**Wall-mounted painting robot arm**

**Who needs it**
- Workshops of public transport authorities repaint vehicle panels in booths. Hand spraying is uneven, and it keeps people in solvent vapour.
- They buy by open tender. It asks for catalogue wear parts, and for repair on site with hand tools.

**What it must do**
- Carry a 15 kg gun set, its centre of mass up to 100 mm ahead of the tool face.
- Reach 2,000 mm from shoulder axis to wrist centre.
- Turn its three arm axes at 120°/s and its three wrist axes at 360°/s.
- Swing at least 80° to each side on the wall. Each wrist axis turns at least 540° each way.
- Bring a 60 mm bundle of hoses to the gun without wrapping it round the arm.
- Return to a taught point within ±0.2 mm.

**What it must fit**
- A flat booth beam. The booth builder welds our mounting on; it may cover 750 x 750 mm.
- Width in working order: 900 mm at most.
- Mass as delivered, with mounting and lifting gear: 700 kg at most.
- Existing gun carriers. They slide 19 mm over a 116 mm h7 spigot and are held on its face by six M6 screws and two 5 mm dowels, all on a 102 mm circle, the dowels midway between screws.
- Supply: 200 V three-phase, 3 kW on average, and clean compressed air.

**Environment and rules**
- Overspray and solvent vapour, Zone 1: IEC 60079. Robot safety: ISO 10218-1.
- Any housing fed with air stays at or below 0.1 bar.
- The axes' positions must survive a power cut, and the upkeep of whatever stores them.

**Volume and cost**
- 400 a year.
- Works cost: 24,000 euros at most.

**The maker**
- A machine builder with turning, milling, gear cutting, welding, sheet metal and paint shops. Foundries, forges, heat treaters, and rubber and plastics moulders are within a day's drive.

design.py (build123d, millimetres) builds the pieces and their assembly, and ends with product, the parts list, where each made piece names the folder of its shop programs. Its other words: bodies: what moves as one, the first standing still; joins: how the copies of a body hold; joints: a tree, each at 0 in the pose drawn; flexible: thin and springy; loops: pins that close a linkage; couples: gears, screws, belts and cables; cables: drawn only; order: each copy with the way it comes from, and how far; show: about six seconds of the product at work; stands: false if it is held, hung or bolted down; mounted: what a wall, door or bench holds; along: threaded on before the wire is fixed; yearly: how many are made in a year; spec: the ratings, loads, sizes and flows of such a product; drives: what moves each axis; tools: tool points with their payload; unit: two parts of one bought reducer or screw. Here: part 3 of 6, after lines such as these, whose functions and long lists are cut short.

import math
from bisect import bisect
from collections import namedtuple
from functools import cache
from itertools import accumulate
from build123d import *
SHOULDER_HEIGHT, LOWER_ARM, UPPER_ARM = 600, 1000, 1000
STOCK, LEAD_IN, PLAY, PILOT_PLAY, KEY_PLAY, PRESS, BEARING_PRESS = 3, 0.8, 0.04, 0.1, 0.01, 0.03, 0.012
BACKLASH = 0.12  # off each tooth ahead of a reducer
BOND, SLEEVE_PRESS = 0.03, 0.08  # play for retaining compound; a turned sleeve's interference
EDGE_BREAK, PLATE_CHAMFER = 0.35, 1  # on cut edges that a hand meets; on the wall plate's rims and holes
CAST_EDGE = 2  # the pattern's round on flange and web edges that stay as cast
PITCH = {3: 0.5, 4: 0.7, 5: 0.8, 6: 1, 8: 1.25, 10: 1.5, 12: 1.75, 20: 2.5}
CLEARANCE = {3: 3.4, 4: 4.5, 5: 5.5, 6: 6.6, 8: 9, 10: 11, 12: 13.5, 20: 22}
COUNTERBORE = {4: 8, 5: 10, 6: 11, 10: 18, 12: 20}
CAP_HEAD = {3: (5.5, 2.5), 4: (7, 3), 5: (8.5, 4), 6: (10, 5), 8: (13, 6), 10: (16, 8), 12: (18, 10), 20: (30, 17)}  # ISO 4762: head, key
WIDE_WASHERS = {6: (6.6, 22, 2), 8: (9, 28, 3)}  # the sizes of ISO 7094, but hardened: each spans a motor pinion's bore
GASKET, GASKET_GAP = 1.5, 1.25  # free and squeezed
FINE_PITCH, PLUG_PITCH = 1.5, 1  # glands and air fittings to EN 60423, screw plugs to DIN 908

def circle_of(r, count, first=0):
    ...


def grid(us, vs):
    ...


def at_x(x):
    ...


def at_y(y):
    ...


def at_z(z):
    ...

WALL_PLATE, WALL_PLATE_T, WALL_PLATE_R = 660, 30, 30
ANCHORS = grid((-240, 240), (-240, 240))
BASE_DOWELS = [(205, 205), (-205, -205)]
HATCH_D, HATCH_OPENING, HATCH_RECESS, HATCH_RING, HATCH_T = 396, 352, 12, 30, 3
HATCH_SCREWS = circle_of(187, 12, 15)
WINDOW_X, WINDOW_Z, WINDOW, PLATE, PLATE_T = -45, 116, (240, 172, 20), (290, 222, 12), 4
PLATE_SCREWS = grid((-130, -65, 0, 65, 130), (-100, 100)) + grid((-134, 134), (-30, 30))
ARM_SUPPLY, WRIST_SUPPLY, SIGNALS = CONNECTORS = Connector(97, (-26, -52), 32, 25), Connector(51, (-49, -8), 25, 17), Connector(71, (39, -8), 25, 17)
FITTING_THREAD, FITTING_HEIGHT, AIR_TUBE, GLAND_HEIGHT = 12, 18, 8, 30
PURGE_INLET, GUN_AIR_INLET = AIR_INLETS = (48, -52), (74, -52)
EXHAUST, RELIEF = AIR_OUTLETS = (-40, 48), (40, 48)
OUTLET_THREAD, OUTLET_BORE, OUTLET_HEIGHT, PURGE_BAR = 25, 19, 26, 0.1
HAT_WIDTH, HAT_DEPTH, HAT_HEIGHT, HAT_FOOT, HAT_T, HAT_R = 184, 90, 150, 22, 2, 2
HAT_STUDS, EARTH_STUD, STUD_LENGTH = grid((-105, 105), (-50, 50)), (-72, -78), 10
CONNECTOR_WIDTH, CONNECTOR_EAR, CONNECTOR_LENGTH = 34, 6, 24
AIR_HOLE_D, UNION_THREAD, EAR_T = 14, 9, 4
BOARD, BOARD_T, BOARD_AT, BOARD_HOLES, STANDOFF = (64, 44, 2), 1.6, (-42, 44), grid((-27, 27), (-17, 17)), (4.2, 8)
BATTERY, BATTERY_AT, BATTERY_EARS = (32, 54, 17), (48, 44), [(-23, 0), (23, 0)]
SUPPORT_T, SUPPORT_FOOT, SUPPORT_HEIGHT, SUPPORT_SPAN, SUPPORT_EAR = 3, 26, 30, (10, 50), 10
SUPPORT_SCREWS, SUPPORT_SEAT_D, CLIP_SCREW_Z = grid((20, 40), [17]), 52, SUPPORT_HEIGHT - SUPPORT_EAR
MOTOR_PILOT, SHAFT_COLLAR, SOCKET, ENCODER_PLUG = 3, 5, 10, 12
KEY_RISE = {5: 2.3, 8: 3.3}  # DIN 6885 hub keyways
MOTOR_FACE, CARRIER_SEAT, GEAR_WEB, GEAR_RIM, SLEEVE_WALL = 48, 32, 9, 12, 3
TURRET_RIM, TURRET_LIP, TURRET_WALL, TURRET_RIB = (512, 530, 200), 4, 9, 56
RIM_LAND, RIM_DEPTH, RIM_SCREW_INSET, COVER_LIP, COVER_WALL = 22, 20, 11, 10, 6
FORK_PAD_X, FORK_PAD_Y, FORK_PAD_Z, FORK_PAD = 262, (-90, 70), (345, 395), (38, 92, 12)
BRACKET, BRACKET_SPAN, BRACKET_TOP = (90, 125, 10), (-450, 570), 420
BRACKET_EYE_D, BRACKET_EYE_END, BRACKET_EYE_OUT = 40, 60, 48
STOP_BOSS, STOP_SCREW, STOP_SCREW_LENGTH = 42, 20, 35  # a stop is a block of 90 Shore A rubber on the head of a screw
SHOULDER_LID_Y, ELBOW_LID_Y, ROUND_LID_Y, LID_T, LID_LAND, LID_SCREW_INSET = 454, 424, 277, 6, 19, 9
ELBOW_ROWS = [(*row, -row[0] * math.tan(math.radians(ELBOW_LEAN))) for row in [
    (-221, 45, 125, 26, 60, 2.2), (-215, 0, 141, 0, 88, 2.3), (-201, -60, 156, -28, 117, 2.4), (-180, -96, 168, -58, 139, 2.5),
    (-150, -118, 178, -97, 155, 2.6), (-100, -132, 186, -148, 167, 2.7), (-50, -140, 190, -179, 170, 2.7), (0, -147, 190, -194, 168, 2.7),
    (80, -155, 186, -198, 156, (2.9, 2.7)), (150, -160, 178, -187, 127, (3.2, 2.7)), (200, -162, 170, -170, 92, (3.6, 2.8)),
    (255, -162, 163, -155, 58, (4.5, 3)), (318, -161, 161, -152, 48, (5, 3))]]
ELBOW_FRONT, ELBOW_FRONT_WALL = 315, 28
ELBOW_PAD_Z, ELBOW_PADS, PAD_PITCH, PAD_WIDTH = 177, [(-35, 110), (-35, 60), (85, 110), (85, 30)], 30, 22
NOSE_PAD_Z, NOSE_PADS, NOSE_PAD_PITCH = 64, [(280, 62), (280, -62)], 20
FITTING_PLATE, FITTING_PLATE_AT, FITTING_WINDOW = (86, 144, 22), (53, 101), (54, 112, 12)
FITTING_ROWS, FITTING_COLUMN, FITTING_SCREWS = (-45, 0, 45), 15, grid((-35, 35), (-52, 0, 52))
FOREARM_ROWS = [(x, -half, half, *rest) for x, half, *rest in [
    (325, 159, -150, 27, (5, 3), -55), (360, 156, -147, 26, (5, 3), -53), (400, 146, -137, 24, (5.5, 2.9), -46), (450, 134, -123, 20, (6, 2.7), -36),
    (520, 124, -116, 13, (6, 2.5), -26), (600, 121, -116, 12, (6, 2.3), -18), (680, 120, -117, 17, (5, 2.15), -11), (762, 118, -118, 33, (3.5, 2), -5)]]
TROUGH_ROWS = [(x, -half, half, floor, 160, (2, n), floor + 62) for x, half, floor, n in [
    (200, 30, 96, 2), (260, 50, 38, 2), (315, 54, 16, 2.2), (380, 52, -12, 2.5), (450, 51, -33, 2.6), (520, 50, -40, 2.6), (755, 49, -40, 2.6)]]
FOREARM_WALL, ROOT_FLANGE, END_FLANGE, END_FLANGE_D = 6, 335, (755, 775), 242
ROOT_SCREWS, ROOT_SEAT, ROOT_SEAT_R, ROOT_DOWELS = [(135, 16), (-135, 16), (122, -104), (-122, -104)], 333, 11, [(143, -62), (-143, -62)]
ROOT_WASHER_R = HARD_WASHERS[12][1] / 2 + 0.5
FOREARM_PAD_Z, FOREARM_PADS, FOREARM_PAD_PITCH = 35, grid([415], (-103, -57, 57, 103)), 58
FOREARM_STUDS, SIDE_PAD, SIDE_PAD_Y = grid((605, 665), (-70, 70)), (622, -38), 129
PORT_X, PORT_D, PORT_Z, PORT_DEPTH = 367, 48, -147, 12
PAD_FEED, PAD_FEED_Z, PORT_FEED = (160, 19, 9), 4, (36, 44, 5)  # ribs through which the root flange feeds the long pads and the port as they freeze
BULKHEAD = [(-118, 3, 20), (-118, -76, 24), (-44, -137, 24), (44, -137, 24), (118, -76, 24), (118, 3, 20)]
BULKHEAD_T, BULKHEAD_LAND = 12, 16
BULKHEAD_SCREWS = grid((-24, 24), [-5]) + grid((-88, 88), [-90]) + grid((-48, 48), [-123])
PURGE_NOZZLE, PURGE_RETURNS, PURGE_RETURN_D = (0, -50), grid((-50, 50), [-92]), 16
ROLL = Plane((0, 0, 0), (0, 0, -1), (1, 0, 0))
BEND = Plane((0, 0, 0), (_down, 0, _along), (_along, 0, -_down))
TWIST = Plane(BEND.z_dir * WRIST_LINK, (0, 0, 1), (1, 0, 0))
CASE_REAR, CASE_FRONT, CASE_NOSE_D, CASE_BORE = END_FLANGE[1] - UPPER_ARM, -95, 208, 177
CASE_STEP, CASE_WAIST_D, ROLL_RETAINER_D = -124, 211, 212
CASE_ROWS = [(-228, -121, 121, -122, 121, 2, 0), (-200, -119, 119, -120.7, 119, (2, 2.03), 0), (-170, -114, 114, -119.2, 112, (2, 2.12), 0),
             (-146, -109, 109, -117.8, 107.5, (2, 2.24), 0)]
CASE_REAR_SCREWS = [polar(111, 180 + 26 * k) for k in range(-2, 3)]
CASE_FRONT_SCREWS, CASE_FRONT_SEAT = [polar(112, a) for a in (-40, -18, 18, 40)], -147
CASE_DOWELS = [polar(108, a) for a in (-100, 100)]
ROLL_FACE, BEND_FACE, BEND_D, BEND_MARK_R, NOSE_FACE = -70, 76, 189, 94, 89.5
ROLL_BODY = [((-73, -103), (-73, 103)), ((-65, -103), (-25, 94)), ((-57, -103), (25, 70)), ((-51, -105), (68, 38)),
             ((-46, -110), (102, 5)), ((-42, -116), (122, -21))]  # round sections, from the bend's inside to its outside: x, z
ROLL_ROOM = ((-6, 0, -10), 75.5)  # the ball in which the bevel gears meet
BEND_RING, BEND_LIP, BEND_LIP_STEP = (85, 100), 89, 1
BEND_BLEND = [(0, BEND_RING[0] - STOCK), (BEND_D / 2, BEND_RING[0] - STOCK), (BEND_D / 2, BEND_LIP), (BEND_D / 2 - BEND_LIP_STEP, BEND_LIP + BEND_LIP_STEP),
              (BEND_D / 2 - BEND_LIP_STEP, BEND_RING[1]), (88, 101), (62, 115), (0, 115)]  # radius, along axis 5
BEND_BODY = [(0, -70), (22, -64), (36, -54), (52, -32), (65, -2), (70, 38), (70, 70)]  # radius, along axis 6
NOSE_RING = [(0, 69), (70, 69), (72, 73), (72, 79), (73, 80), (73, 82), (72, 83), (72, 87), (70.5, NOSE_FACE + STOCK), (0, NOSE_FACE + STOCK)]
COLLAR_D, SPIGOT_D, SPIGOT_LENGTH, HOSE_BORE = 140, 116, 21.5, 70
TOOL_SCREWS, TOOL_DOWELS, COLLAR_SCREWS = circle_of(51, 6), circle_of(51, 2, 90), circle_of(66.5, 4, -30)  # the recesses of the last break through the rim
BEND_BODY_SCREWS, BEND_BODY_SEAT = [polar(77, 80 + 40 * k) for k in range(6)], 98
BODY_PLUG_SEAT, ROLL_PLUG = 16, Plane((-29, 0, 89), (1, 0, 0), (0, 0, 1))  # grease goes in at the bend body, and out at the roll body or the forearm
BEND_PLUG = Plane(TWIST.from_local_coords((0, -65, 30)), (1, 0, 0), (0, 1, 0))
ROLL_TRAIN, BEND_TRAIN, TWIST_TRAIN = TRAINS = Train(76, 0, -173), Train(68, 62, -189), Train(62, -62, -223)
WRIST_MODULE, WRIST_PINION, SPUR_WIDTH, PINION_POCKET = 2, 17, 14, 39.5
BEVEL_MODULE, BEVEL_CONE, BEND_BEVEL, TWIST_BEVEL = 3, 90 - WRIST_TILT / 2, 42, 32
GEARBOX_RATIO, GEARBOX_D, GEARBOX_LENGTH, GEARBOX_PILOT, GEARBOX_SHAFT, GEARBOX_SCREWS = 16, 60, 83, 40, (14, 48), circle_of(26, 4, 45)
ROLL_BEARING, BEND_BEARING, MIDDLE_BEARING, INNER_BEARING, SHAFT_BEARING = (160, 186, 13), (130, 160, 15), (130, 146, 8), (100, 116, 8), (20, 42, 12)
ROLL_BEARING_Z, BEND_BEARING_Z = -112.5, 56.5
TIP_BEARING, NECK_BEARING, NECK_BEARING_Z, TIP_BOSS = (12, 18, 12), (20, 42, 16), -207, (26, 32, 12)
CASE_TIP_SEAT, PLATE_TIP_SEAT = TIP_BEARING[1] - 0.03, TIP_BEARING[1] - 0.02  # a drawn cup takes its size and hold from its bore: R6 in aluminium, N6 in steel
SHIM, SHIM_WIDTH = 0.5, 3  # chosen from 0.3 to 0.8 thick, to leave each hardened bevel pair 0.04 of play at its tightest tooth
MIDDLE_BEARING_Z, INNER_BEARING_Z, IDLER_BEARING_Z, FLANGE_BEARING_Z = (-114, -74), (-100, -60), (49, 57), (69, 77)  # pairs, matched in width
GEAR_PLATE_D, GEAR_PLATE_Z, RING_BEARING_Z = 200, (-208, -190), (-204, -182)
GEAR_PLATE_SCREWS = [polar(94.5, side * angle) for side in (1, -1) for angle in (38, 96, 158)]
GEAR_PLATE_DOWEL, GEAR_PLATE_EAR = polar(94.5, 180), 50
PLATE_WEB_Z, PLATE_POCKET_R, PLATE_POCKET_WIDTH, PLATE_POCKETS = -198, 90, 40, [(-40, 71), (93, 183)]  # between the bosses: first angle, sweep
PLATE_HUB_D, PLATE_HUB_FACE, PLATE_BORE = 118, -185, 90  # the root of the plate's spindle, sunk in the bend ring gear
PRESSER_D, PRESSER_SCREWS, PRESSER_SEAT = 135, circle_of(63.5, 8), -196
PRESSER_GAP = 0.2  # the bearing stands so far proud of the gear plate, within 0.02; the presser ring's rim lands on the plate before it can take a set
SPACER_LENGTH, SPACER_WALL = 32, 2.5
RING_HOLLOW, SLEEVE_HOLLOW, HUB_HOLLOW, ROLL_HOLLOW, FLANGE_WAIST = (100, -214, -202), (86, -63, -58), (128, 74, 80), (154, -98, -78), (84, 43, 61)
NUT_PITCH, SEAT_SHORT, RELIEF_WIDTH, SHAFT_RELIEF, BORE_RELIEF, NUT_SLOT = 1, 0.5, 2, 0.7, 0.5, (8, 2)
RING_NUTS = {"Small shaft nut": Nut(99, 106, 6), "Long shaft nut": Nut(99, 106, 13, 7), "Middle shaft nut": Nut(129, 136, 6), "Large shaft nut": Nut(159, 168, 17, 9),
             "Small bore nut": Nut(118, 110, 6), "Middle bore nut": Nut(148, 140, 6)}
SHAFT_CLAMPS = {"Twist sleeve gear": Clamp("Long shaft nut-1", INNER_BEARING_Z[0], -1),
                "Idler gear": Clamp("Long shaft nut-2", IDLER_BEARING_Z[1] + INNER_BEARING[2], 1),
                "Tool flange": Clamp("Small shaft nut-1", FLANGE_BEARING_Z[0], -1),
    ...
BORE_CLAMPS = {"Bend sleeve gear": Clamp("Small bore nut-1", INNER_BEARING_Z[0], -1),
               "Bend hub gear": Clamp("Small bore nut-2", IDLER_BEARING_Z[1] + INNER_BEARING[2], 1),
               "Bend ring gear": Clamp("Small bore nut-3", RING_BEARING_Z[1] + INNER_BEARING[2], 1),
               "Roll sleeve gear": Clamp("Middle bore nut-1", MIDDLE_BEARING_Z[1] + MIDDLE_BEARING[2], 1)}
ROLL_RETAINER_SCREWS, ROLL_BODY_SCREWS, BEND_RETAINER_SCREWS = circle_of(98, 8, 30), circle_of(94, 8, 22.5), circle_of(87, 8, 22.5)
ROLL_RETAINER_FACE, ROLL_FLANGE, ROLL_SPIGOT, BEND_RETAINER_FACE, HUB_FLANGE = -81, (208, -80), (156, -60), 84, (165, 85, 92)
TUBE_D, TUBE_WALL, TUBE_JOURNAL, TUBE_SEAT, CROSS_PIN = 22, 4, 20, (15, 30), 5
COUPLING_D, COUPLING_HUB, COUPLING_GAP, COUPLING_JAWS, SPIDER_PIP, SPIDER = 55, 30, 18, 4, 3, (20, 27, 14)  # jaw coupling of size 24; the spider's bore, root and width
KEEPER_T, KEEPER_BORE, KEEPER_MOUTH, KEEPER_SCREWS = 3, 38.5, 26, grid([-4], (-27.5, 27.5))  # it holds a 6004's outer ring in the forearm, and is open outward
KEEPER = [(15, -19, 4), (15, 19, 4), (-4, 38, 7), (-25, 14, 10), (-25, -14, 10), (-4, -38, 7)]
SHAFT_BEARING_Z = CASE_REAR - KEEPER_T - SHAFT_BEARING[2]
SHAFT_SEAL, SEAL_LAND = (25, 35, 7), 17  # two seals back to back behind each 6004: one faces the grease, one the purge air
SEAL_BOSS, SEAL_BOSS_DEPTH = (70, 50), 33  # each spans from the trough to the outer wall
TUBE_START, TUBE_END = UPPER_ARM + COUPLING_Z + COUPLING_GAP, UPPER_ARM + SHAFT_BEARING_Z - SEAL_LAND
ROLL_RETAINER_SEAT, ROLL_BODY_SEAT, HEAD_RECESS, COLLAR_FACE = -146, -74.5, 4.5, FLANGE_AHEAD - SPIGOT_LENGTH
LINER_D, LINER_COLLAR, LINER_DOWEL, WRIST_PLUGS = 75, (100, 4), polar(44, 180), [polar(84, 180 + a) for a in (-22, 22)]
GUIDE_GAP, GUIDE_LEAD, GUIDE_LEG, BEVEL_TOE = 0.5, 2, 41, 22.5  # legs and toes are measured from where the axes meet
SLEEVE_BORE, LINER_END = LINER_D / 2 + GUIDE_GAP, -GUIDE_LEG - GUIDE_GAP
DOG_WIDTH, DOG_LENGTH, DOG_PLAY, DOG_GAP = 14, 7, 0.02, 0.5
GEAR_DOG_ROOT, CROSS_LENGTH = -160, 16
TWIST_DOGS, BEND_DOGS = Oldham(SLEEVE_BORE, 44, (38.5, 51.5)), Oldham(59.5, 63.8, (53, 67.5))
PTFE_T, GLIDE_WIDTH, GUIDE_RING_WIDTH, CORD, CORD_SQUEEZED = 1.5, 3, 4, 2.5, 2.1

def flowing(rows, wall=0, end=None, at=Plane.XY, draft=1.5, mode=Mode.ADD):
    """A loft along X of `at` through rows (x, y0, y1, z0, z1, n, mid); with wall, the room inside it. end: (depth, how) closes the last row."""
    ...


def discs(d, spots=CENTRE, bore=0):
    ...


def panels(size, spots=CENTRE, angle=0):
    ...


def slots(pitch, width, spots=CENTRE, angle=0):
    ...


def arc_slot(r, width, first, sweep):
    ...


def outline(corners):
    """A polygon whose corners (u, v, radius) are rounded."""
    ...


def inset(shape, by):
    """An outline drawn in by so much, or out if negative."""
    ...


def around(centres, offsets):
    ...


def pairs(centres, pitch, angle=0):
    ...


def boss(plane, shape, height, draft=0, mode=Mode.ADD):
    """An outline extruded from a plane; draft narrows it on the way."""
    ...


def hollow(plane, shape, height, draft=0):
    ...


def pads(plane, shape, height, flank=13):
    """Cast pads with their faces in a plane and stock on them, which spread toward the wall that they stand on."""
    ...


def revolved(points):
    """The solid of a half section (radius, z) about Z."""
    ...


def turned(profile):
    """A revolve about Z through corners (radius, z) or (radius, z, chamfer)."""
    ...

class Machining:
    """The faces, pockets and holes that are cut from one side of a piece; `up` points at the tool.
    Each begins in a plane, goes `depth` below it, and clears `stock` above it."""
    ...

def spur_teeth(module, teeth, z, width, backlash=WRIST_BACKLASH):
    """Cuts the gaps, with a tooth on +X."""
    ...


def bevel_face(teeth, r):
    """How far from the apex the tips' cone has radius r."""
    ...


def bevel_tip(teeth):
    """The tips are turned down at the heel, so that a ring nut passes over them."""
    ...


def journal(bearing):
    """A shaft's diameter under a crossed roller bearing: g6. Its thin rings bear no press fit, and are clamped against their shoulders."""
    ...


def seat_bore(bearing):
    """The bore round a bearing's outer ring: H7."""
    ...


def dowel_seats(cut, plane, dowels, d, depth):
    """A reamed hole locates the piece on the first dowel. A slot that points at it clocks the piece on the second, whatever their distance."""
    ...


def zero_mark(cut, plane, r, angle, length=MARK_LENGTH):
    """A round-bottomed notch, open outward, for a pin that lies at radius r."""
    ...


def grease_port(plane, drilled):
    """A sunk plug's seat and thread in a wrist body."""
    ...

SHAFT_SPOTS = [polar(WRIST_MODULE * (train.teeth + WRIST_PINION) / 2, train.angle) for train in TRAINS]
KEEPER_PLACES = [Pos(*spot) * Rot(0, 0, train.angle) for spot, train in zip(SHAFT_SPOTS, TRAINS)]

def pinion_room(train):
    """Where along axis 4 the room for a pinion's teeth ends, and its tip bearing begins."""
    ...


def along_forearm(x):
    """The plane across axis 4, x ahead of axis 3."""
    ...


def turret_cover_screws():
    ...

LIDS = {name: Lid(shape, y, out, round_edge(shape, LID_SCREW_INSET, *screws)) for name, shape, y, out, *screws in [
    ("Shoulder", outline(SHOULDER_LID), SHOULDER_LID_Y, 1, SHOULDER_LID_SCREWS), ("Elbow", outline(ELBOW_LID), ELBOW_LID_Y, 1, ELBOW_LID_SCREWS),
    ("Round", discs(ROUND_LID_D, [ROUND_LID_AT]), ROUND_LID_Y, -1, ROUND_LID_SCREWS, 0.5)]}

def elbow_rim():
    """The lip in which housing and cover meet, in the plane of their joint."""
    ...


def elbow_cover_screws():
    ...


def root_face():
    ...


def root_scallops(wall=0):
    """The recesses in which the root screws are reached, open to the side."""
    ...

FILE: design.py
@cache
def forearm_outside():
    root = ELBOW_ROWS[-1][1:]
    with BuildPart() as part:
        flowing(FOREARM_ROWS)
        root_scallops()
        with BuildPart() as flange:
            flowing([(ELBOW_FRONT - STOCK, *root), (ROOT_FLANGE + 1, *root)])
            fillet(flange.faces().sort_by(Axis.X)[-1].edges(), CAST_EDGE)
        flowing(TROUGH_ROWS, mode=Mode.SUBTRACT)
        with BuildPart() as flange:
            boss(at_x(END_FLANGE[0] - 1), discs(END_FLANGE_D), END_FLANGE[1] - END_FLANGE[0] + STOCK + 1)
            fillet(flange.faces().sort_by(Axis.X)[0].edges(), CAST_EDGE / 2)
        pads(at_z(FOREARM_PAD_Z), slots(FOREARM_PAD_PITCH, PAD_WIDTH - 3, FOREARM_PADS), -34, 5)
        pads(at_z(FOREARM_PAD_Z), discs(PAD_WIDTH - 3, FOREARM_STUDS), -28, 8)
        for side in (1, -1):
            pads(at_y(side * SIDE_PAD_Y), slots(NOSE_PAD_PITCH, PAD_WIDTH, [SIDE_PAD]), side * 20)
        pads(at_z(PORT_Z), discs(PORT_D + 10, [(PORT_X, 0)]), 14, 3)
    return part.part


@cache
def forearm_room():
    with BuildPart() as part:
        flowing(FOREARM_ROWS, FOREARM_WALL)
        root_scallops(FOREARM_WALL)
        flowing(TROUGH_ROWS, -FOREARM_WALL, mode=Mode.SUBTRACT)
        for pair, way in ((ROOT_SCREWS[:2], 1), (ROOT_SCREWS[2:], -1)):
            hollow(at_z(pair[0][1] - way * (ROOT_WASHER_R + FOREARM_WALL)), inset(root_seats(pair), 1 - FOREARM_WALL), way * 70)
        split(bisect_by=at_x(ROOT_SEAT))
        split(bisect_by=at_x(END_FLANGE[0] - 2), keep=Keep.BOTTOM)
        hollow(at_z(PORT_Z), discs(PORT_D + 14, [(PORT_X, 0)]), PORT_DEPTH + 6)
        hollow(at_z(PORT_Z), panels(PORT_FEED, [(ROOT_SEAT, 0)]), PORT_DEPTH + 6)
        hollow(at_z(PAD_FEED_Z), panels(PAD_FEED, [(ROOT_SEAT, y) for _, y in FOREARM_PADS]), FOREARM_PAD_Z - PAD_FEED_Z)
        boss(at_z(PORT_Z - STOCK - 1), discs(PORT_D - 2 * STOCK, [(PORT_X, 0)]), PORT_DEPTH + 14)
        boss(at_x(ELBOW_FRONT - STOCK - 1), inset(outline(BULKHEAD), BULKHEAD_LAND), ROOT_FLANGE - ELBOW_FRONT + STOCK)
        boss(along_forearm(ELBOW_FRONT - STOCK - 1), discs(COUPLING_D + 2 * STOCK, SHAFT_SPOTS), ROOT_FLANGE - ELBOW_FRONT + STOCK)
        for train, spot in zip(TRAINS, SHAFT_SPOTS):
            hollow(along_forearm(END_FLANGE[1]), slots(*SEAL_BOSS, [spot], train.angle), -SEAL_BOSS_DEPTH)
        boss(along_forearm(END_FLANGE[1] + STOCK + 1), discs(SHAFT_SEAL[1] - 2 * STOCK, SHAFT_SPOTS), -SEAL_BOSS_DEPTH - 2 * STOCK)
    return part.part


def make_forearm():
    root, end = at_x(ELBOW_FRONT), along_forearm(END_FLANGE[1])
    thick, (_, bearing_d, bearing_width) = END_FLANGE[1] - END_FLANGE[0], SHAFT_BEARING
    keeper, cored = end.offset(-KEEPER_T), SHAFT_SEAL[1] - 2 * STOCK
    with BuildPart() as part:
        add(forearm_outside())
        add(forearm_room(), mode=Mode.SUBTRACT)
        with Machining("Root", (-1, 0, 0)) as cut:
            cut.face("Root face", root, root_face())
            cut.drill("Root screws", root, ROOT_SCREWS, CLEARANCE[12], ROOT_FLANGE - ELBOW_FRONT + 2)
            cut.ream("Dowel holes", root, ROOT_DOWELS, 8, 10)
            cut.tap("Bulkhead screws", root, BULKHEAD_SCREWS, 6, 15, 20)
        with Machining("Wrist end", (1, 0, 0)) as cut:
            cut.face("Wrist face", end, discs(END_FLANGE_D))
            cut.bore("Liner collar seat", end, LINER_COLLAR[0] + 1, LINER_COLLAR[1])
            cut.bore("Hose passage", end.offset(-LINER_COLLAR[1]), LINER_D, thick - 2)
            cut.ream("Liner dowel hole", end.offset(-LINER_COLLAR[1]), [LINER_DOWEL], 4, 8)
            cut.tap("Grease inlet and vent", end, WRIST_PLUGS, 10, thick + 3, pitch=PLUG_PITCH)
            cut.bore("Bearing mouths", end, bearing_d + 3, KEEPER_T, SHAFT_SPOTS, cored, lead=0)
            cut.pocket("Keeper seats", end, Sketch([at * inset(outline(KEEPER), -0.5).face() for at in KEEPER_PLACES]), KEEPER_T)
            cut.bore("Bearing seats", keeper, bearing_d - BEARING_PRESS, bearing_width, SHAFT_SPOTS, cored, lead=0.5)
            cut.bore("Seal seats", keeper.offset(-bearing_width), SHAFT_SEAL[1], 2 * SHAFT_SEAL[2] + 1, SHAFT_SPOTS, cored)
            cut.bore("Shaft passages", end.offset(STOCK - SEAL_BOSS_DEPTH), SHAFT_SEAL[1] - 4, STOCK + 1, SHAFT_SPOTS, cored, lead=0)
            cut.tap("Keeper screws", keeper, [(at * Pos(*spot)).position for at in KEEPER_PLACES for spot in KEEPER_SCREWS], 5, 11)
            cut.drill("Upper wrist screws", end, CASE_REAR_SCREWS, CLEARANCE[6], thick + 2)
            cut.tap("Lower wrist screws", end, CASE_FRONT_SCREWS, 6, 14)
            cut.ream("Dowel holes", end, CASE_DOWELS, 6, 8)
        with Machining("Top", (0, 0, 1)) as cut:
            top = at_z(FOREARM_PAD_Z)
            cut.pocket("Long pads", top, slots(FOREARM_PAD_PITCH, PAD_WIDTH + 2, FOREARM_PADS), stock=STOCK)
            cut.pocket("Round pads", top, discs(PAD_WIDTH + 2, FOREARM_STUDS), stock=STOCK)
            cut.tap("Pad holes", top, pairs(FOREARM_PADS, FOREARM_PAD_PITCH) + FOREARM_PADS + FOREARM_STUDS, 6, 9)
            cut.pocket("Wrist screw seats", at_z(58), panels((24, 250, 11), [(END_FLANGE[0] - 11, 0)]), stock=END_FLANGE_D / 2 - 58)
            cut.pocket("Upper root screw seats", at_z(ROOT_SCREWS[0][1] - ROOT_WASHER_R), root_seats(ROOT_SCREWS[:2]), stock=44)
        with Machining("Underside", (0, 0, -1)) as cut:
            cut.bore("Port face", at_z(PORT_Z), PORT_D + 12, 0, [(PORT_X, 0)], PORT_D - 2 * STOCK, STOCK, 0)
            cut.bore("Port", at_z(PORT_Z), PORT_D, PORT_DEPTH, [(PORT_X, 0)], PORT_D - 2 * STOCK)
            cut.pocket("Lower root screw seats", at_z(ROOT_SCREWS[2][1] + ROOT_WASHER_R), root_seats(ROOT_SCREWS[2:]), stock=55)
        for name, side in (("Left", 1), ("Right", -1)):
            with Machining(name, (0, side, 0)) as cut:
                cut.face("Side pad", at_y(side * SIDE_PAD_Y), slots(NOSE_PAD_PITCH, PAD_WIDTH, [SIDE_PAD]))
                cut.tap("Side pad holes", at_y(side * SIDE_PAD_Y), pairs([SIDE_PAD], NOSE_PAD_PITCH), 6, 9)
    return part.part


def root_seats(screws):
    return panels((2 * ROOT_SEAT_R, 60, ROOT_SEAT_R - 0.5), [(ROOT_SEAT + ROOT_SEAT_R, y + math.copysign(7, y)) for y, _ in screws])


# ---- Wrist castings


@cache
def gear_case_outside():
    with BuildPart() as part:
        flowing(CASE_ROWS, draft=0)
        pads(ROLL.offset(CASE_STEP - STOCK), discs(CASE_WAIST_D), -21, 1)
        pads(ROLL.offset(CASE_FRONT), discs(CASE_NOSE_D), CASE_STEP - CASE_FRONT - 1, 1)
    return part.part


@cache
def gear_case_room():
    with BuildPart() as part:
        boss(ROLL.offset(CASE_REAR - STOCK - 1), discs(CASE_BORE), CASE_FRONT - CASE_REAR + 2 * STOCK + 2)
        boss(ROLL.offset(CASE_REAR - STOCK - 1), discs(GEAR_PLATE_D - 2 * STOCK), GEAR_PLATE_Z[1] - CASE_REAR + 1)
        hollow(ROLL.offset(pinion_room(ROLL_TRAIN) - STOCK), panels(TIP_BOSS, SHAFT_SPOTS[:1]), TIP_BEARING[2] + 4 * STOCK)
    return part.part

def make_gear_case():
    rear, front = ROLL.offset(CASE_REAR), ROLL.offset(CASE_FRONT)
    with BuildPart() as part:
        add(gear_case_outside())
        add(gear_case_room(), mode=Mode.SUBTRACT)
        with Machining("Rear", (-1, 0, 0)) as cut:
            cut.face("Rear face", rear, discs(END_FLANGE_D + 2, bore=GEAR_PLATE_D - 2 * STOCK))
            cut.bore("Gear plate seat", rear, GEAR_PLATE_D, GEAR_PLATE_Z[1] - CASE_REAR, cored=CASE_BORE)
            cut.tap("Gear plate screws", ROLL.offset(GEAR_PLATE_Z[1]), GEAR_PLATE_SCREWS, 5, 10)
            cut.ream("Gear plate dowel", ROLL.offset(GEAR_PLATE_Z[1]), [GEAR_PLATE_DOWEL], 6, 8)
            cut.bore("Ear room", rear, GEAR_PLATE_EAR + 5, GEAR_PLATE_Z[1] + 0.5 - CASE_REAR, SHAFT_SPOTS[1:2], lead=0)
            for train, spot in zip(TRAINS[:2], SHAFT_SPOTS):
                cut.bore("Pinion room", rear, PINION_POCKET, pinion_room(train) - CASE_REAR, [spot], lead=0)
            cut.ream("Tip bearing seat, R6", ROLL.offset(pinion_room(ROLL_TRAIN)), SHAFT_SPOTS[:1], CASE_TIP_SEAT, TIP_BEARING[2] + 0.5)
            cut.seat("Retainer screw seats", ROLL.offset(ROLL_RETAINER_SEAT), ROLL_RETAINER_SCREWS, COUNTERBORE[5], ROLL_RETAINER_SEAT - CASE_REAR)
            cut.tap("Upper screws", rear, CASE_REAR_SCREWS, 6, 13)
            cut.drill("Lower screws", rear, CASE_FRONT_SCREWS, CLEARANCE[6], 42)
            dowel_seats(cut, rear, CASE_DOWELS, 6, 9)
        with Machining("Front", (1, 0, 0)) as cut:
            cut.face("Front face", front, discs(CASE_NOSE_D, bore=CASE_BORE))
            cut.bore("Bearing seat", front, seat_bore(ROLL_BEARING), CASE_FRONT - ROLL_BEARING_Z, cored=CASE_BORE)
            cut.drill("Retainer screws", front, ROLL_RETAINER_SCREWS, CLEARANCE[5], CASE_FRONT - ROLL_RETAINER_SEAT + 1)
            cut.seat("Lower screw seats", ROLL.offset(CASE_FRONT_SEAT), CASE_FRONT_SCREWS, COUNTERBORE[6], 1)
            cut.drill("Lower screws", ROLL.offset(CASE_FRONT_SEAT), CASE_FRONT_SCREWS, CLEARANCE[6], 38)
            zero_mark(cut, front, CASE_NOSE_D / 2, -90)
    return part.part


@cache
def roll_body_outside():
    with BuildPart() as part:
        for (x0, z0), (x1, z1) in ROLL_BODY:
            inside, outside = Vector(x0, 0, z0), Vector(x1, 0, z1)
            with BuildSketch(Plane((inside + outside) / 2, inside - outside, (inside - outside).cross(Vector(0, 1, 0)))):
                Circle((outside - inside).length / 2)
        loft()
    return part.part


@cache
def roll_body_room():
    with BuildPart() as part:
        with Locations(ROLL_ROOM[0]):
            Sphere(ROLL_ROOM[1], rotation=(90, 0, 0))
        boss(ROLL.offset(ROLL_FACE - STOCK - 1), discs(MIDDLE_BEARING[1] - 5), 50)
        boss(BEND.offset(BEND_FACE + 2 * STOCK), discs(BEND_BEARING[1] - 11), -56)
    return part.part


def make_roll_body():
    rear, slant = ROLL.offset(ROLL_FACE), BEND.offset(BEND_FACE)
    with BuildPart() as part:
        add(roll_body_outside())
        add(roll_body_room(), mode=Mode.SUBTRACT)
        with Machining("Rear", (-1, 0, 0)) as cut:
            cut.face("Rear face", rear, discs(ROLL_FLANGE[0], bore=MIDDLE_BEARING[1] - 5))
            cut.bore("Sleeve pilot", rear, ROLL_SPIGOT[0], ROLL_SPIGOT[1] + 0.5 - ROLL_FACE, cored=MIDDLE_BEARING[1] - 5)
            cut.tap("Sleeve screws", rear, ROLL_BODY_SCREWS, 5, 10)
        with Machining("Oblique face", BEND.z_dir) as cut:
            cut.face("Oblique face", slant, discs(BEND_D, bore=BEND_BEARING[1] - 11), STOCK + 1)
            cut.bore("Bearing seat", slant, seat_bore(BEND_BEARING), BEND_FACE - BEND_BEARING_Z + SHIM, cored=BEND_BEARING[1] - 11)
            cut.tap("Retainer screws", slant, BEND_RETAINER_SCREWS, 4, 10.5)
        grease_port(ROLL_PLUG, 22)
    return part.part


@cache
def bend_body_outside():
    with BuildPart() as part:
        with BuildSketch(Plane(TWIST.location * Plane.XZ.location)):
            with BuildLine():
                Spline(*BEND_BODY, tangents=[(1, 0), (0, 1)])
                Polyline(BEND_BODY[-1], (0, BEND_BODY[-1][1]), BEND_BODY[0])
            make_face()
        revolve(axis=Axis(TWIST.origin, TWIST.z_dir))
        add(TWIST * revolved(NOSE_RING))
        split(bisect_by=BEND.offset(BEND_RING[0]))
        add(BEND * revolved(BEND_BLEND))
    return part.part


@cache
def bend_body_room():
    with BuildPart() as part:
        with Locations(TWIST.origin):
            Sphere(bevel_tip(TWIST_BEVEL) + 2.5, rotation=(90, 0, 0))
        boss(BEND.offset(BEND_RING[0] - STOCK - 1), discs(INNER_BEARING[1] - 4), 18)
        boss(TWIST.offset(NOSE_FACE + STOCK + 1), discs(INNER_BEARING[1] - 2 * STOCK), -76)
    return part.part


def make_bend_body():
    slant, nose = BEND.offset(BEND_RING[0]), TWIST.offset(NOSE_FACE)
    hub_d, _, hub_face = HUB_FLANGE
    with BuildPart() as part:
        add(bend_body_outside())
        add(bend_body_room(), mode=Mode.SUBTRACT)
        with Machining("Oblique face", -BEND.z_dir) as cut:
            cut.face("Oblique face", slant, discs(BEND_D, bore=INNER_BEARING[1] - 4))
            cut.bore("Hub pilot", slant, hub_d, hub_face - BEND_RING[0], cored=INNER_BEARING[1] - 4)
            cut.drill("Hub screws", BEND.offset(hub_face), BEND_BODY_SCREWS, CLEARANCE[5], BEND_BODY_SEAT - hub_face + 1)
            zero_mark(cut, slant, BEND_MARK_R, 90)
        with Machining("Screw recesses", BEND.z_dir) as cut:
            cut.seat("Hub screw seats", BEND.offset(BEND_BODY_SEAT), BEND_BODY_SCREWS, COUNTERBORE[5], 16)
        with Machining("Nose", (1, 0, 0)) as cut:
            cut.face("Nose face", nose, discs(COLLAR_D + 4, bore=INNER_BEARING[1] - 2 * STOCK))
            cut.bore("Bearing seat", nose, seat_bore(INNER_BEARING), NOSE_FACE - FLANGE_BEARING_Z[0] + SHIM, cored=INNER_BEARING[1] - 2 * STOCK)
            cut.tap("Collar screws", nose, COLLAR_SCREWS, 4, 10)
        grease_port(BEND_PLUG, 16)
    return part.part


# ---- Plates, lids and gaskets

Plate = namedtuple("Plate", "shape screws size window")
PLATES = {"Window": Plate(panels(PLATE), PLATE_SCREWS, 6, panels(WINDOW)),
          "Hatch": Plate(discs(HATCH_D), HATCH_SCREWS, 6, discs(HATCH_OPENING)),
          "Fitting": Plate(panels(FITTING_PLATE), FITTING_SCREWS, 5, panels(FITTING_WINDOW)),
          "Turret cover": Plate(panels(TURRET_RIM), turret_cover_screws(), 6, inset(panels(TURRET_RIM), RIM_LAND)),
          "Elbow cover": Plate(elbow_rim(), elbow_cover_screws(), 6, inset(elbow_rim(), RIM_LAND)),
          **{name: Plate(lid.shape, lid.screws, 6, inset(lid.shape, LID_LAND)) for name, lid in LIDS.items()}}
FITTINGS = grid((-FITTING_COLUMN, FITTING_COLUMN), FITTING_ROWS)


@cache
def make_lid(name, thickness, threads=()):
    plate = PLATES[name]
    with BuildPart() as part:
        with BuildSketch():
            add(plate.shape)
            add(discs(CLEARANCE[plate.size], plate.screws), mode=Mode.SUBTRACT)
            for d, spots in threads:
                add(discs(d, spots), mode=Mode.SUBTRACT)
        extrude(amount=thickness)
    return part.part


ENTRY_PORTS = (*[(c.gland, (c.at,)) for c in CONNECTORS], (OUTLET_THREAD, AIR_OUTLETS), (FITTING_THREAD, AIR_INLETS))


def make_entry_plate():
    return make_lid("Window", PLATE_T, ENTRY_PORTS)


def make_fitting_plate():
    return make_lid("Fitting", PLATE_T, ((FITTING_THREAD, tuple(FITTINGS)),))


@cache
def make_gasket(name):
    plate = PLATES[name]
    with BuildPart() as part:
        with BuildSketch():
            add(plate.shape)
            add(plate.window, mode=Mode.SUBTRACT)
            add(discs(CLEARANCE[plate.size], plate.screws), mode=Mode.SUBTRACT)
        extrude(amount=GASKET)
    return part.part


def make_wall_plate():
    with BuildPart() as part:
        with BuildSketch():
            RectangleRounded(WALL_PLATE, WALL_PLATE, WALL_PLATE_R)
        extrude(amount=-WALL_PLATE_T)
        with Machining("Face", (0, 0, 1)) as cut:
            cut.tap("Anchor threads", Plane.XY, ANCHORS, 20, WALL_PLATE_T + 2.2 * PITCH[20])
            cut.ream("Dowel holes", Plane.XY, BASE_DOWELS, 12, WALL_PLATE_T + 5)
        chamfer(part.edges().filter_by(Plane.XY), PLATE_CHAMFER)
    return part.part


def make_transport_bracket(side):
    """An angle whose heel lies along Y; side is 1 at the turret's front and -1 at its rear."""
    (out, down, t), (start, end) = BRACKET, BRACKET_SPAN
    with BuildPart() as part:
        with BuildSketch(at_y(end)):
            Polygon(*[(side * x, z) for x, z in [(0, 0), (0, -down), (t, -down), (t, -t), (out, -t), (out, 0)]][::side], align=None)
        extrude(amount=end - start)
        with Machining("Short leg", (0, 0, 1)) as cut:
            cut.drill("Lifting eyes", Plane.XY, grid([side * BRACKET_EYE_OUT], (start + BRACKET_EYE_END, end - BRACKET_EYE_END)), BRACKET_EYE_D, t + 1)
        with Machining("Long leg", (-side, 0, 0)) as cut:
            cut.drill("Screw holes", Plane.YZ, grid(FORK_PAD_Y, [z - BRACKET_TOP for z in FORK_PAD_Z]), CLEARANCE[12], t + 1)
    return part.part


def make_connector_bracket():
    """A hat that stands on the inside of the entry plate, toward -Z."""
    half = HAT_WIDTH / 2
    with BuildPart() as part:
        with BuildSketch(Plane.XZ) as hat:
            right = [(half, -HAT_DEPTH), (half, -HAT_T), (half + HAT_FOOT, -HAT_T), (half + HAT_FOOT, 0), (half - HAT_T, 0), (half - HAT_T, HAT_T - HAT_DEPTH)]
            Polygon(*right, *[(-u, v) for u, v in reversed(right)], align=None)
            for (u, v), radius in ((right[0], HAT_R + HAT_T), (right[1], HAT_R), (right[4], HAT_R + HAT_T), (right[5], HAT_R)):
                fillet([hat.vertices().sort_by_distance((side * u, v, 0))[0] for side in (1, -1)], radius)
        extrude(amount=HAT_HEIGHT / 2, both=True)
        hollow(Plane.XY, hat_web_holes(), -HAT_DEPTH)
        hollow(Plane.XY, discs(CLEARANCE[6], HAT_STUDS), -HAT_T)
    return part.part


WEB_SCREWS = [spot for c in CONNECTORS for spot in pairs([c.at], c.length + 2 * CONNECTOR_EAR)] + around([BATTERY_AT], BATTERY_EARS)


def hat_web_holes():
    with BuildSketch() as sketch:
        for connector in CONNECTORS:
            add(inset(panels((connector.length, CONNECTOR_WIDTH, 3), [connector.at]), -0.5))
        add(discs(AIR_HOLE_D, AIR_INLETS))
        add(discs(CLEARANCE[4], WEB_SCREWS))
        add(discs(STANDOFF[0], around([BOARD_AT], BOARD_HOLES)))
    return sketch.sketch


@cache
def make_harness_support():
    (start, end), t = SUPPORT_SPAN, SUPPORT_T
    with BuildPart() as part:
        with BuildSketch(at_x(-SUPPORT_EAR)) as angle:
            Polygon((0, 0), (SUPPORT_FOOT, 0), (SUPPORT_FOOT, t), (t, t), (t, SUPPORT_HEIGHT), (0, SUPPORT_HEIGHT), align=None)
            for corner, radius in ((t, t), (0, 2 * t)):
                fillet(angle.vertices().sort_by_distance((corner, corner, 0))[0], radius)
        extrude(amount=end + SUPPORT_EAR)
        hollow(at_x(start), panels((4 * SUPPORT_FOOT, 2 * (CLIP_SCREW_Z - SUPPORT_EAR), 1)), -start - SUPPORT_EAR)
        hollow(Plane.XY, discs(CLEARANCE[6], SUPPORT_SCREWS), t)
        hollow(at_y(t), discs(CLEARANCE[6], [(0, CLIP_SCREW_Z)]), t)
    return part.part


def make_battery_board():
    with BuildPart() as part:
        with BuildSketch():
            RectangleRounded(*BOARD)
            add(discs(3.2, BOARD_HOLES), mode=Mode.SUBTRACT)
        extrude(amount=BOARD_T)
    return part.part


def make_motor_bulkhead():
    """It lies behind X = 0, and is the forearm's spigot in the elbow housing."""
    with BuildPart() as part:
        boss(Plane.YZ, outline(BULKHEAD), -BULKHEAD_T)
        with Machining("Gearbox side", (-1, 0, 0)) as cut:
            rear = ROLL.offset(-BULKHEAD_T)
            cut.bore("Gearbox pilots", rear, GEARBOX_PILOT, BULKHEAD_T + 0.5, SHAFT_SPOTS, GEARBOX_PILOT - 4, lead=0.5)
            cut.drill("Gearbox screws", rear, around(SHAFT_SPOTS, GEARBOX_SCREWS), CLEARANCE[5], BULKHEAD_T + 0.5)
            cut.drill("Fixing screws", at_x(-BULKHEAD_T), BULKHEAD_SCREWS, CLEARANCE[6], BULKHEAD_T + 0.5)
            cut.tap("Purge nozzle", at_x(-BULKHEAD_T), [PURGE_NOZZLE], FITTING_THREAD, BULKHEAD_T + 2 * FINE_PITCH, pitch=FINE_PITCH)
            cut.drill("Purge returns", at_x(-BULKHEAD_T), PURGE_RETURNS, PURGE_RETURN_D, BULKHEAD_T + 0.5)
    return part.part


@cache
def make_buffer(block):
    with BuildPart() as part:
        boss(Plane.XY, panels(block), STOP_SCREW, 1)
        chamfer(part.edges().group_by(Axis.Z)[-1], 1)
        hollow(Plane.XY, discs(CAP_HEAD[STOP_SCREW][0] + 2 * BOND), STOP_SCREW)
    return part.part


# ---- Gears and sleeves of the main drives


def tip_radius(module, teeth):
    return module * (teeth / 2 + 1)


def keyed(d, key):
    """A bore with its DIN 6885 keyway toward +X."""
    with BuildSketch() as sketch:
        Circle(d / 2)
        Rectangle(d / 2 + KEY_RISE[key], key, align=(Align.MIN, Align.CENTER))
    return sketch.sketch


def hub_screws(drive):
    return circle_of(drive.hub_pcd / 2, 6)


@cache
def make_centre_gear(drive):
    low, high, bore, tip = drive.gear_z, drive.gear_z + drive.gear_width, drive.spigot_d / 2, tip_radius(drive.module, drive.wheel)
    rim = tip - 2 * drive.module - GEAR_RIM
    with BuildPart() as part:
        turned([(bore, low, LEAD_IN), (tip, low, 0.5), (tip, high, 0.5), (rim, high, 0.5), (rim, low + GEAR_WEB, 2), (bore, low + GEAR_WEB, 0.5)])
        with Machining("Web", (0, 0, -1)) as cut:
            cut.drill("Hub screws", at_z(low), hub_screws(drive), CLEARANCE[6], GEAR_WEB + 1)
        spur_teeth(drive.module, drive.wheel, low, drive.gear_width, BACKLASH)
    return part.part


def pinion_floor(drive):
    """The face in a pinion on which its washer bears, 1 beyond the shaft's end."""
    return MOTOR_FACE - drive.motor.shaft_length - 1


@cache
def make_motor_pinion(drive):
    low, high, bore, tip = drive.gear_z - 1, MOTOR_FACE - SHAFT_COLLAR, drive.motor.shaft / 2, tip_radius(drive.module, drive.pinion)
    recess, floor = WIDE_WASHERS[drive.motor.end_screw][1] / 2 + 0.5, pinion_floor(drive)
    with BuildPart() as part:
        turned([(bore, floor), (recess, floor), (recess, low, 0.5), (tip, low, 1), (tip, high, 0.5), (bore, high, 0.5)])
        hollow(at_z(low), keyed(drive.motor.shaft, drive.motor.key), high - low)
        spur_teeth(drive.module, drive.pinion, low, high - low, BACKLASH)
    return part.part


@cache
def make_cable_sleeve(drive):
    r, bore, end = drive.sleeve_d / 2, drive.sleeve_d / 2 - SLEEVE_WALL, 1 - drive.length
    with BuildPart() as part:
        turned([(bore, end, 1), (r - PLAY / 2, end, 1.5), (r - PLAY / 2, drive.pocket_z - 2), (r + SLEEVE_PRESS / 2, drive.pocket_z), (r + SLEEVE_PRESS / 2, MOTOR_FACE),
                (r + 2.5, MOTOR_FACE), (r + 2.5, MOTOR_FACE + 3, 0.5), (bore, MOTOR_FACE + 3, 2)])
    return part.part


# ---- Drive shafts and wrist train

PIN_Z = TUBE_END - UPPER_ARM - TUBE_SEAT[1] / 2
PINION_SPACER = NECK_BEARING_Z - SHAFT_BEARING_Z - SHAFT_BEARING[2]


@cache
def make_drive_pinion(train):
    seat, shoulder, tip = (SHAFT_BEARING[0] + BEARING_PRESS) / 2, SHAFT_BEARING[0] / 2 + 2.5, tip_radius(WRIST_MODULE, WRIST_PINION)
    step, spigot, low, high = TUBE_END - UPPER_ARM, (TUBE_SEAT[0] - BOND) / 2, train.z - 1, train.z + SPUR_WIDTH + 1
    end, needles, nose = step - TUBE_SEAT[1] + 3, TIP_BEARING[0] / 2, pinion_room(train) + TIP_BEARING[2]
    stop, front = (NECK_BEARING_Z + NECK_BEARING[2], [(0, high)]) if train is BEND_TRAIN else (CASE_REAR - KEEPER_T, [(needles, high), (needles, nose, 1), (0, nose)])
    with BuildPart() as part:
        turned([(0, end), (spigot, end, 1), (spigot, step), (seat, step, 0.5), (seat, stop), (shoulder, stop), (shoulder, low), (tip, low, 0.5), (tip, high, 1), *front])
        hollow(at_x(-seat), discs(CROSS_PIN, [(0, PIN_Z)]), 2 * seat)
        spur_teeth(WRIST_MODULE, WRIST_PINION, low, high - low)
    return part.part


@cache
def make_drive_tube():
    length, r, bore = TUBE_END - TUBE_START, TUBE_D / 2, TUBE_D / 2 - TUBE_WALL
    with BuildPart() as part:
        turned([(bore, 0), (TUBE_JOURNAL / 2, 0, LEAD_IN), (TUBE_JOURNAL / 2, COUPLING_HUB), (r, COUPLING_HUB), (r, length), (bore, length)])
        hollow(at_z(length), discs(TUBE_SEAT[0]), -TUBE_SEAT[1])
        hollow(at_x(-TUBE_D), discs(CROSS_PIN, [(0, length - TUBE_SEAT[1] / 2)]), 2 * TUBE_D)
    return part.part


@cache
def make_bearing_keeper():
    with BuildPart() as part:
        with BuildSketch():
            add(outline(KEEPER))
            Circle(KEEPER_BORE / 2, mode=Mode.SUBTRACT)
            Rectangle(KEEPER_BORE, KEEPER_MOUTH, align=(Align.MIN, Align.CENTER), mode=Mode.SUBTRACT)
            add(discs(CLEARANCE[5], KEEPER_SCREWS), mode=Mode.SUBTRACT)
        extrude(amount=KEEPER_T)
    return part.part


def nut_of(clamp):
    return RING_NUTS[clamp.nut.partition("-")[0]]


@cache
def make_ring_nut(nut):
    """It bears with the face at Z = 0, and takes a tubular key in the four slots of the other."""
    (bore, outside), (width, depth) = sorted((nut.thread / 2, nut.free / 2)), NUT_SLOT
    mouth = [(bore, nut.nose + BORE_RELIEF), (bore + BORE_RELIEF, nut.nose), (bore + BORE_RELIEF, 0)] if nut.nose else [(bore, 0, 0.3)]
    with BuildPart() as part:
        turned([*mouth, (outside, 0, 0.5), (outside, nut.length, 0.5), (bore, nut.length, 0.3)])
        with Machining("Slots", (0, 0, 1)) as cut:
            for angle in (0, 90):
                cut.pocket("Key slots", at_z(nut.length), slots(outside - bore + 2, width, circle_of((bore + outside) / 2, 2, angle), angle), depth)
    return part.part


def relief_end(clamp):
    return clamp.z + clamp.way * (nut_of(clamp).nose or RELIEF_WIDTH - SEAT_SHORT)


def thread_run(seat, clamp):
    """From the end of a bearing's seat, which stops short of its face: the relief, the ring nut's thread and its lead-in."""
    nut, way = nut_of(clamp), clamp.way
    r, start, end = nut.thread / 2, clamp.z - SEAT_SHORT * way, clamp.z + nut.length * way
    root = r + BORE_RELIEF if nut.thread > nut.free else r - SHAFT_RELIEF
    return [(seat, start), (root, start), (root, relief_end(clamp)), (r, relief_end(clamp)), (r, end - abs(root - r) * way), (root, end)]


def bevel_blank(teeth, way, bore, apex=0):
    """From heel to bore, the face of a bevel gear whose apex lies `way` from it."""
    tip, toe = bevel_tip(teeth), max(bore + 1, BEVEL_TOE / bevel_face(teeth, 1))
    return [(tip, apex - way * bevel_face(teeth, tip)), (toe, apex - way * bevel_face(teeth, toe)), (bore, apex - way * bevel_face(teeth, toe))]


def bevel_shoulder(teeth, seat, z, way):
    """From the end of a bearing's seat: the collar that takes the thrust of the bevel gear beyond it."""
    return [(seat, z), (seat + SPACER_WALL, z), (seat + SPACER_WALL, z + 4 * way, 0.5), (bevel_tip(teeth), z + 4 * way)]


def turned_out(r, d, start, end):
    """A recess to diameter d in a round face of radius r."""
    return [(r, start), (d / 2, start), (d / 2, end), (r, end)]


def ring_grooves(rings):
    """The grooves in a gear's bore for its glide and guide rings, drawn toward -Z."""
    back = LINER_D / 2 + PTFE_T
    grooves = [(z, back + CORD_SQUEEZED, GLIDE_WIDTH / 2 + 0.1) for z in rings.glide] + [(z, back, GUIDE_RING_WIDTH / 2 + 0.1) for z in rings.guide]
    return [corner for z, root, half in sorted(grooves, reverse=True) for corner in ((SLEEVE_BORE, z + half), (root, z + half), (root, z - half), (SLEEVE_BORE, z - half))]


BACKWARD = Plane((0, 0, 0), (1, 0, 0), (0, 0, -1))


def drive_dogs(r, root, way):
    """Mills a collar away but for two dogs: a ring gear's lie on X and point forward, a sleeve's lie on Y and point back."""
    size, angle = r + 6, 0 if way > 0 else 90
    beside = panels((2 * size + 12, size, 11), circle_of((size + DOG_WIDTH - DOG_PLAY) / 2, 2, angle + 90), angle)
    with Machining("Dogs", (0, 0, way)) as cut:
        cut.pocket("Beside the dogs", at_z(root), beside, stock=DOG_LENGTH)


def make_cross_ring(dogs):
    """The floating member of an Oldham coupling. It slides on both pairs of dogs, and so takes 0.4 of offset between ring gear and sleeve."""
    bore, outside = dogs.ring
    with BuildPart() as part:
        turned([(bore, 0, 0.5), (outside, 0, 0.5), (outside, CROSS_LENGTH, 0.5), (bore, CROSS_LENGTH, 0.5)])
        for name, z, way, angle in (("Gear side", 0, -1, 0), ("Sleeve side", CROSS_LENGTH, 1, 90)):
            shape = slots(outside - bore + 4, DOG_WIDTH, circle_of((bore + outside) / 2, 2, angle), angle)
            with Machining(name, (0, 0, way)) as cut:
                cut.pocket("Dog slots", at_z(z), shape, DOG_LENGTH)
                cut.lead_in("Dog slots", at_z(z), shape)
    return part.part


def make_twist_ring_gear():
    z, seat, (bore, outside, _), end = TWIST_TRAIN.z, journal(INNER_BEARING) / 2, TWIST_DOGS, GEAR_DOG_ROOT + DOG_LENGTH
    tip = tip_radius(WRIST_MODULE, TWIST_TRAIN.teeth) - 0.2  # turned small, to pass the bend pinion's neck bearing
    thread, (mouth_d, wide, narrow) = thread_run(seat, SHAFT_CLAMPS["Twist ring gear"]), RING_HOLLOW
    with BuildPart() as part:
        turned([(mouth_d / 2, z, LEAD_IN), (tip, z, 1), (tip, z + SPUR_WIDTH, 0.5), (seat + SPACER_WALL, z + SPUR_WIDTH), (seat + SPACER_WALL, RING_BEARING_Z[0]),
                (seat, RING_BEARING_Z[0]), *thread, (outside, thread[-1][1]), (outside, end, 0.5), (bore, end, 0.5), (bore, narrow), (mouth_d / 2, wide)])
        drive_dogs(outside, GEAR_DOG_ROOT, 1)
        spur_teeth(WRIST_MODULE, TWIST_TRAIN.teeth, z, SPUR_WIDTH)
    return part.part


def make_bend_ring_gear():
    """Its bearing lies in its bore, under the teeth, on the gear plate's spindle."""
    z, tip, seat, (mouth, outside, _) = BEND_TRAIN.z, tip_radius(WRIST_MODULE, BEND_TRAIN.teeth), seat_bore(INNER_BEARING) / 2, BEND_DOGS
    recess, floor, stop, end = PLATE_HUB_D / 2 + 1, PLATE_HUB_FACE + 1, RING_BEARING_Z[1], GEAR_DOG_ROOT + DOG_LENGTH
    with BuildPart() as part:
        turned([(seat - 3, stop), (seat - 3, floor), (recess, floor), (recess, z, 0.5), (tip, z, 1), (tip, z + SPUR_WIDTH, 0.5), (outside, z + SPUR_WIDTH),
                (outside, end, 0.5), (mouth, end, 0.5), *thread_run(seat, BORE_CLAMPS["Bend ring gear"])[::-1], (seat, stop)])
        drive_dogs(outside, GEAR_DOG_ROOT, 1)
        spur_teeth(WRIST_MODULE, BEND_TRAIN.teeth, z, SPUR_WIDTH)
    return part.part


def make_presser_ring():
    """It clamps the outer ring of the twist ring gear's bearing, drawn by screws from the gear plate's front."""
    rear, front, bore, (_, bend, twist) = GEAR_PLATE_Z[0], RING_BEARING_Z[0], INNER_BEARING[1] / 2 - 3, SHAFT_SPOTS
    with BuildPart() as part:
        turned([(bore, rear, 0.3), (PRESSER_D / 2, rear, 0.3), (PRESSER_D / 2, front, 0.3), (bore, front, 0.3)])
        with Machining("Face", (0, 0, 1)) as cut:
            cut.tap("Screw holes", at_z(front), PRESSER_SCREWS, 4, front - rear + 2)
        with Machining("Notches", (0, 0, 1)) as cut:
            cut.bore("Neck bearing notch", at_z(front), NECK_BEARING[1] + 2, front - rear + 0.5, [bend], lead=0)
            cut.bore("Twist pinion notch", at_z(front), PINION_POCKET, front - rear + 0.5, [twist], lead=0)
    return part.part

def make_gear_plate():
    """It is of steel, so that its bearing seats keep their fits when the wrist is warm."""
    (rear, front), seat, width, (roll, bend, twist) = GEAR_PLATE_Z, seat_bore(INNER_BEARING) / 2, INNER_BEARING[2], SHAFT_SPOTS
    r, through, floor = math.hypot(*bend) + GEAR_PLATE_EAR / 2 + 0.5, front - rear + 0.5, pinion_room(TWIST_TRAIN)
    (near, far), hub, spindle, bore = RING_BEARING_Z, PLATE_HUB_D / 2, journal(INNER_BEARING) / 2, PLATE_BORE / 2
    thread, recess = thread_run(spindle, SHAFT_CLAMPS["Gear plate"]), PRESSER_D / 2 + 0.2
    with BuildSketch() as waste:
        add([discs(GEAR_PLATE_D + 28), discs(GEAR_PLATE_EAR + 28, [bend])])
        add([discs(GEAR_PLATE_D - PLAY), discs(GEAR_PLATE_EAR, [bend])], mode=Mode.SUBTRACT)
        fillet([corner for corner in waste.vertices().sort_by_distance((*bend, 0))[:3] if corner.Y > 1 and Vector(corner).length < GEAR_PLATE_D / 2], 7)
    with BuildPart() as part:
        turned([(recess, rear, 0.3), (r, rear), (r, front), (hub, front), (hub, PLATE_HUB_FACE, 0.5), (spindle + SPACER_WALL, PLATE_HUB_FACE),
                (spindle + SPACER_WALL, far), (spindle, far), *thread, (bore, thread[-1][1], 0.5), (bore, front + 1, 0.5), (seat - 3, front + 1, 1),
                (seat - 3, near + width), (seat, near + width), (seat, near + PRESSER_GAP, 0.5), (recess, near + PRESSER_GAP)])
        with Machining("Front", (0, 0, 1)) as cut:
            cut.seat("Presser screw seats", at_z(PRESSER_SEAT), PRESSER_SCREWS, COUNTERBORE[4], front - PRESSER_SEAT)
            cut.drill("Presser screws", at_z(PRESSER_SEAT), PRESSER_SCREWS, CLEARANCE[4], PRESSER_SEAT - near)
            cut.drill("Screw holes", at_z(front), GEAR_PLATE_SCREWS, CLEARANCE[5], front - rear)
            cut.ream("Dowel hole", at_z(front), [GEAR_PLATE_DOWEL], 6, 9)
        with Machining("Rear", (0, 0, -1)) as cut:
            cut.bore("Neck bearing seat", at_z(rear), seat_bore(NECK_BEARING), through, [bend], lead=0.5)
            cut.bore("Twist pinion room", at_z(rear), PINION_POCKET - 1, floor - rear, [twist], lead=0)
            cut.bore("Knock-out hole", at_z(floor), TIP_BEARING[1] - 3, front - floor + 0.5, [twist], lead=0)
            cut.ream("Tip bearing seat, N6", at_z(floor), [twist], PLATE_TIP_SEAT, TIP_BEARING[2] + 0.5)
        with Machining("Rim", (0, 0, -1)) as cut:
            for arc in PLATE_POCKETS:
                cut.pocket("Web", at_z(rear), arc_slot(PLATE_POCKET_R, PLATE_POCKET_WIDTH, *arc), PLATE_WEB_Z - rear)
            cut.pocket("Pilot and ear", at_z(rear), waste.sketch, through)
            cut.bore("Roll pinion notch", at_z(rear), PINION_POCKET, through, [roll], lead=0)
    return part.part
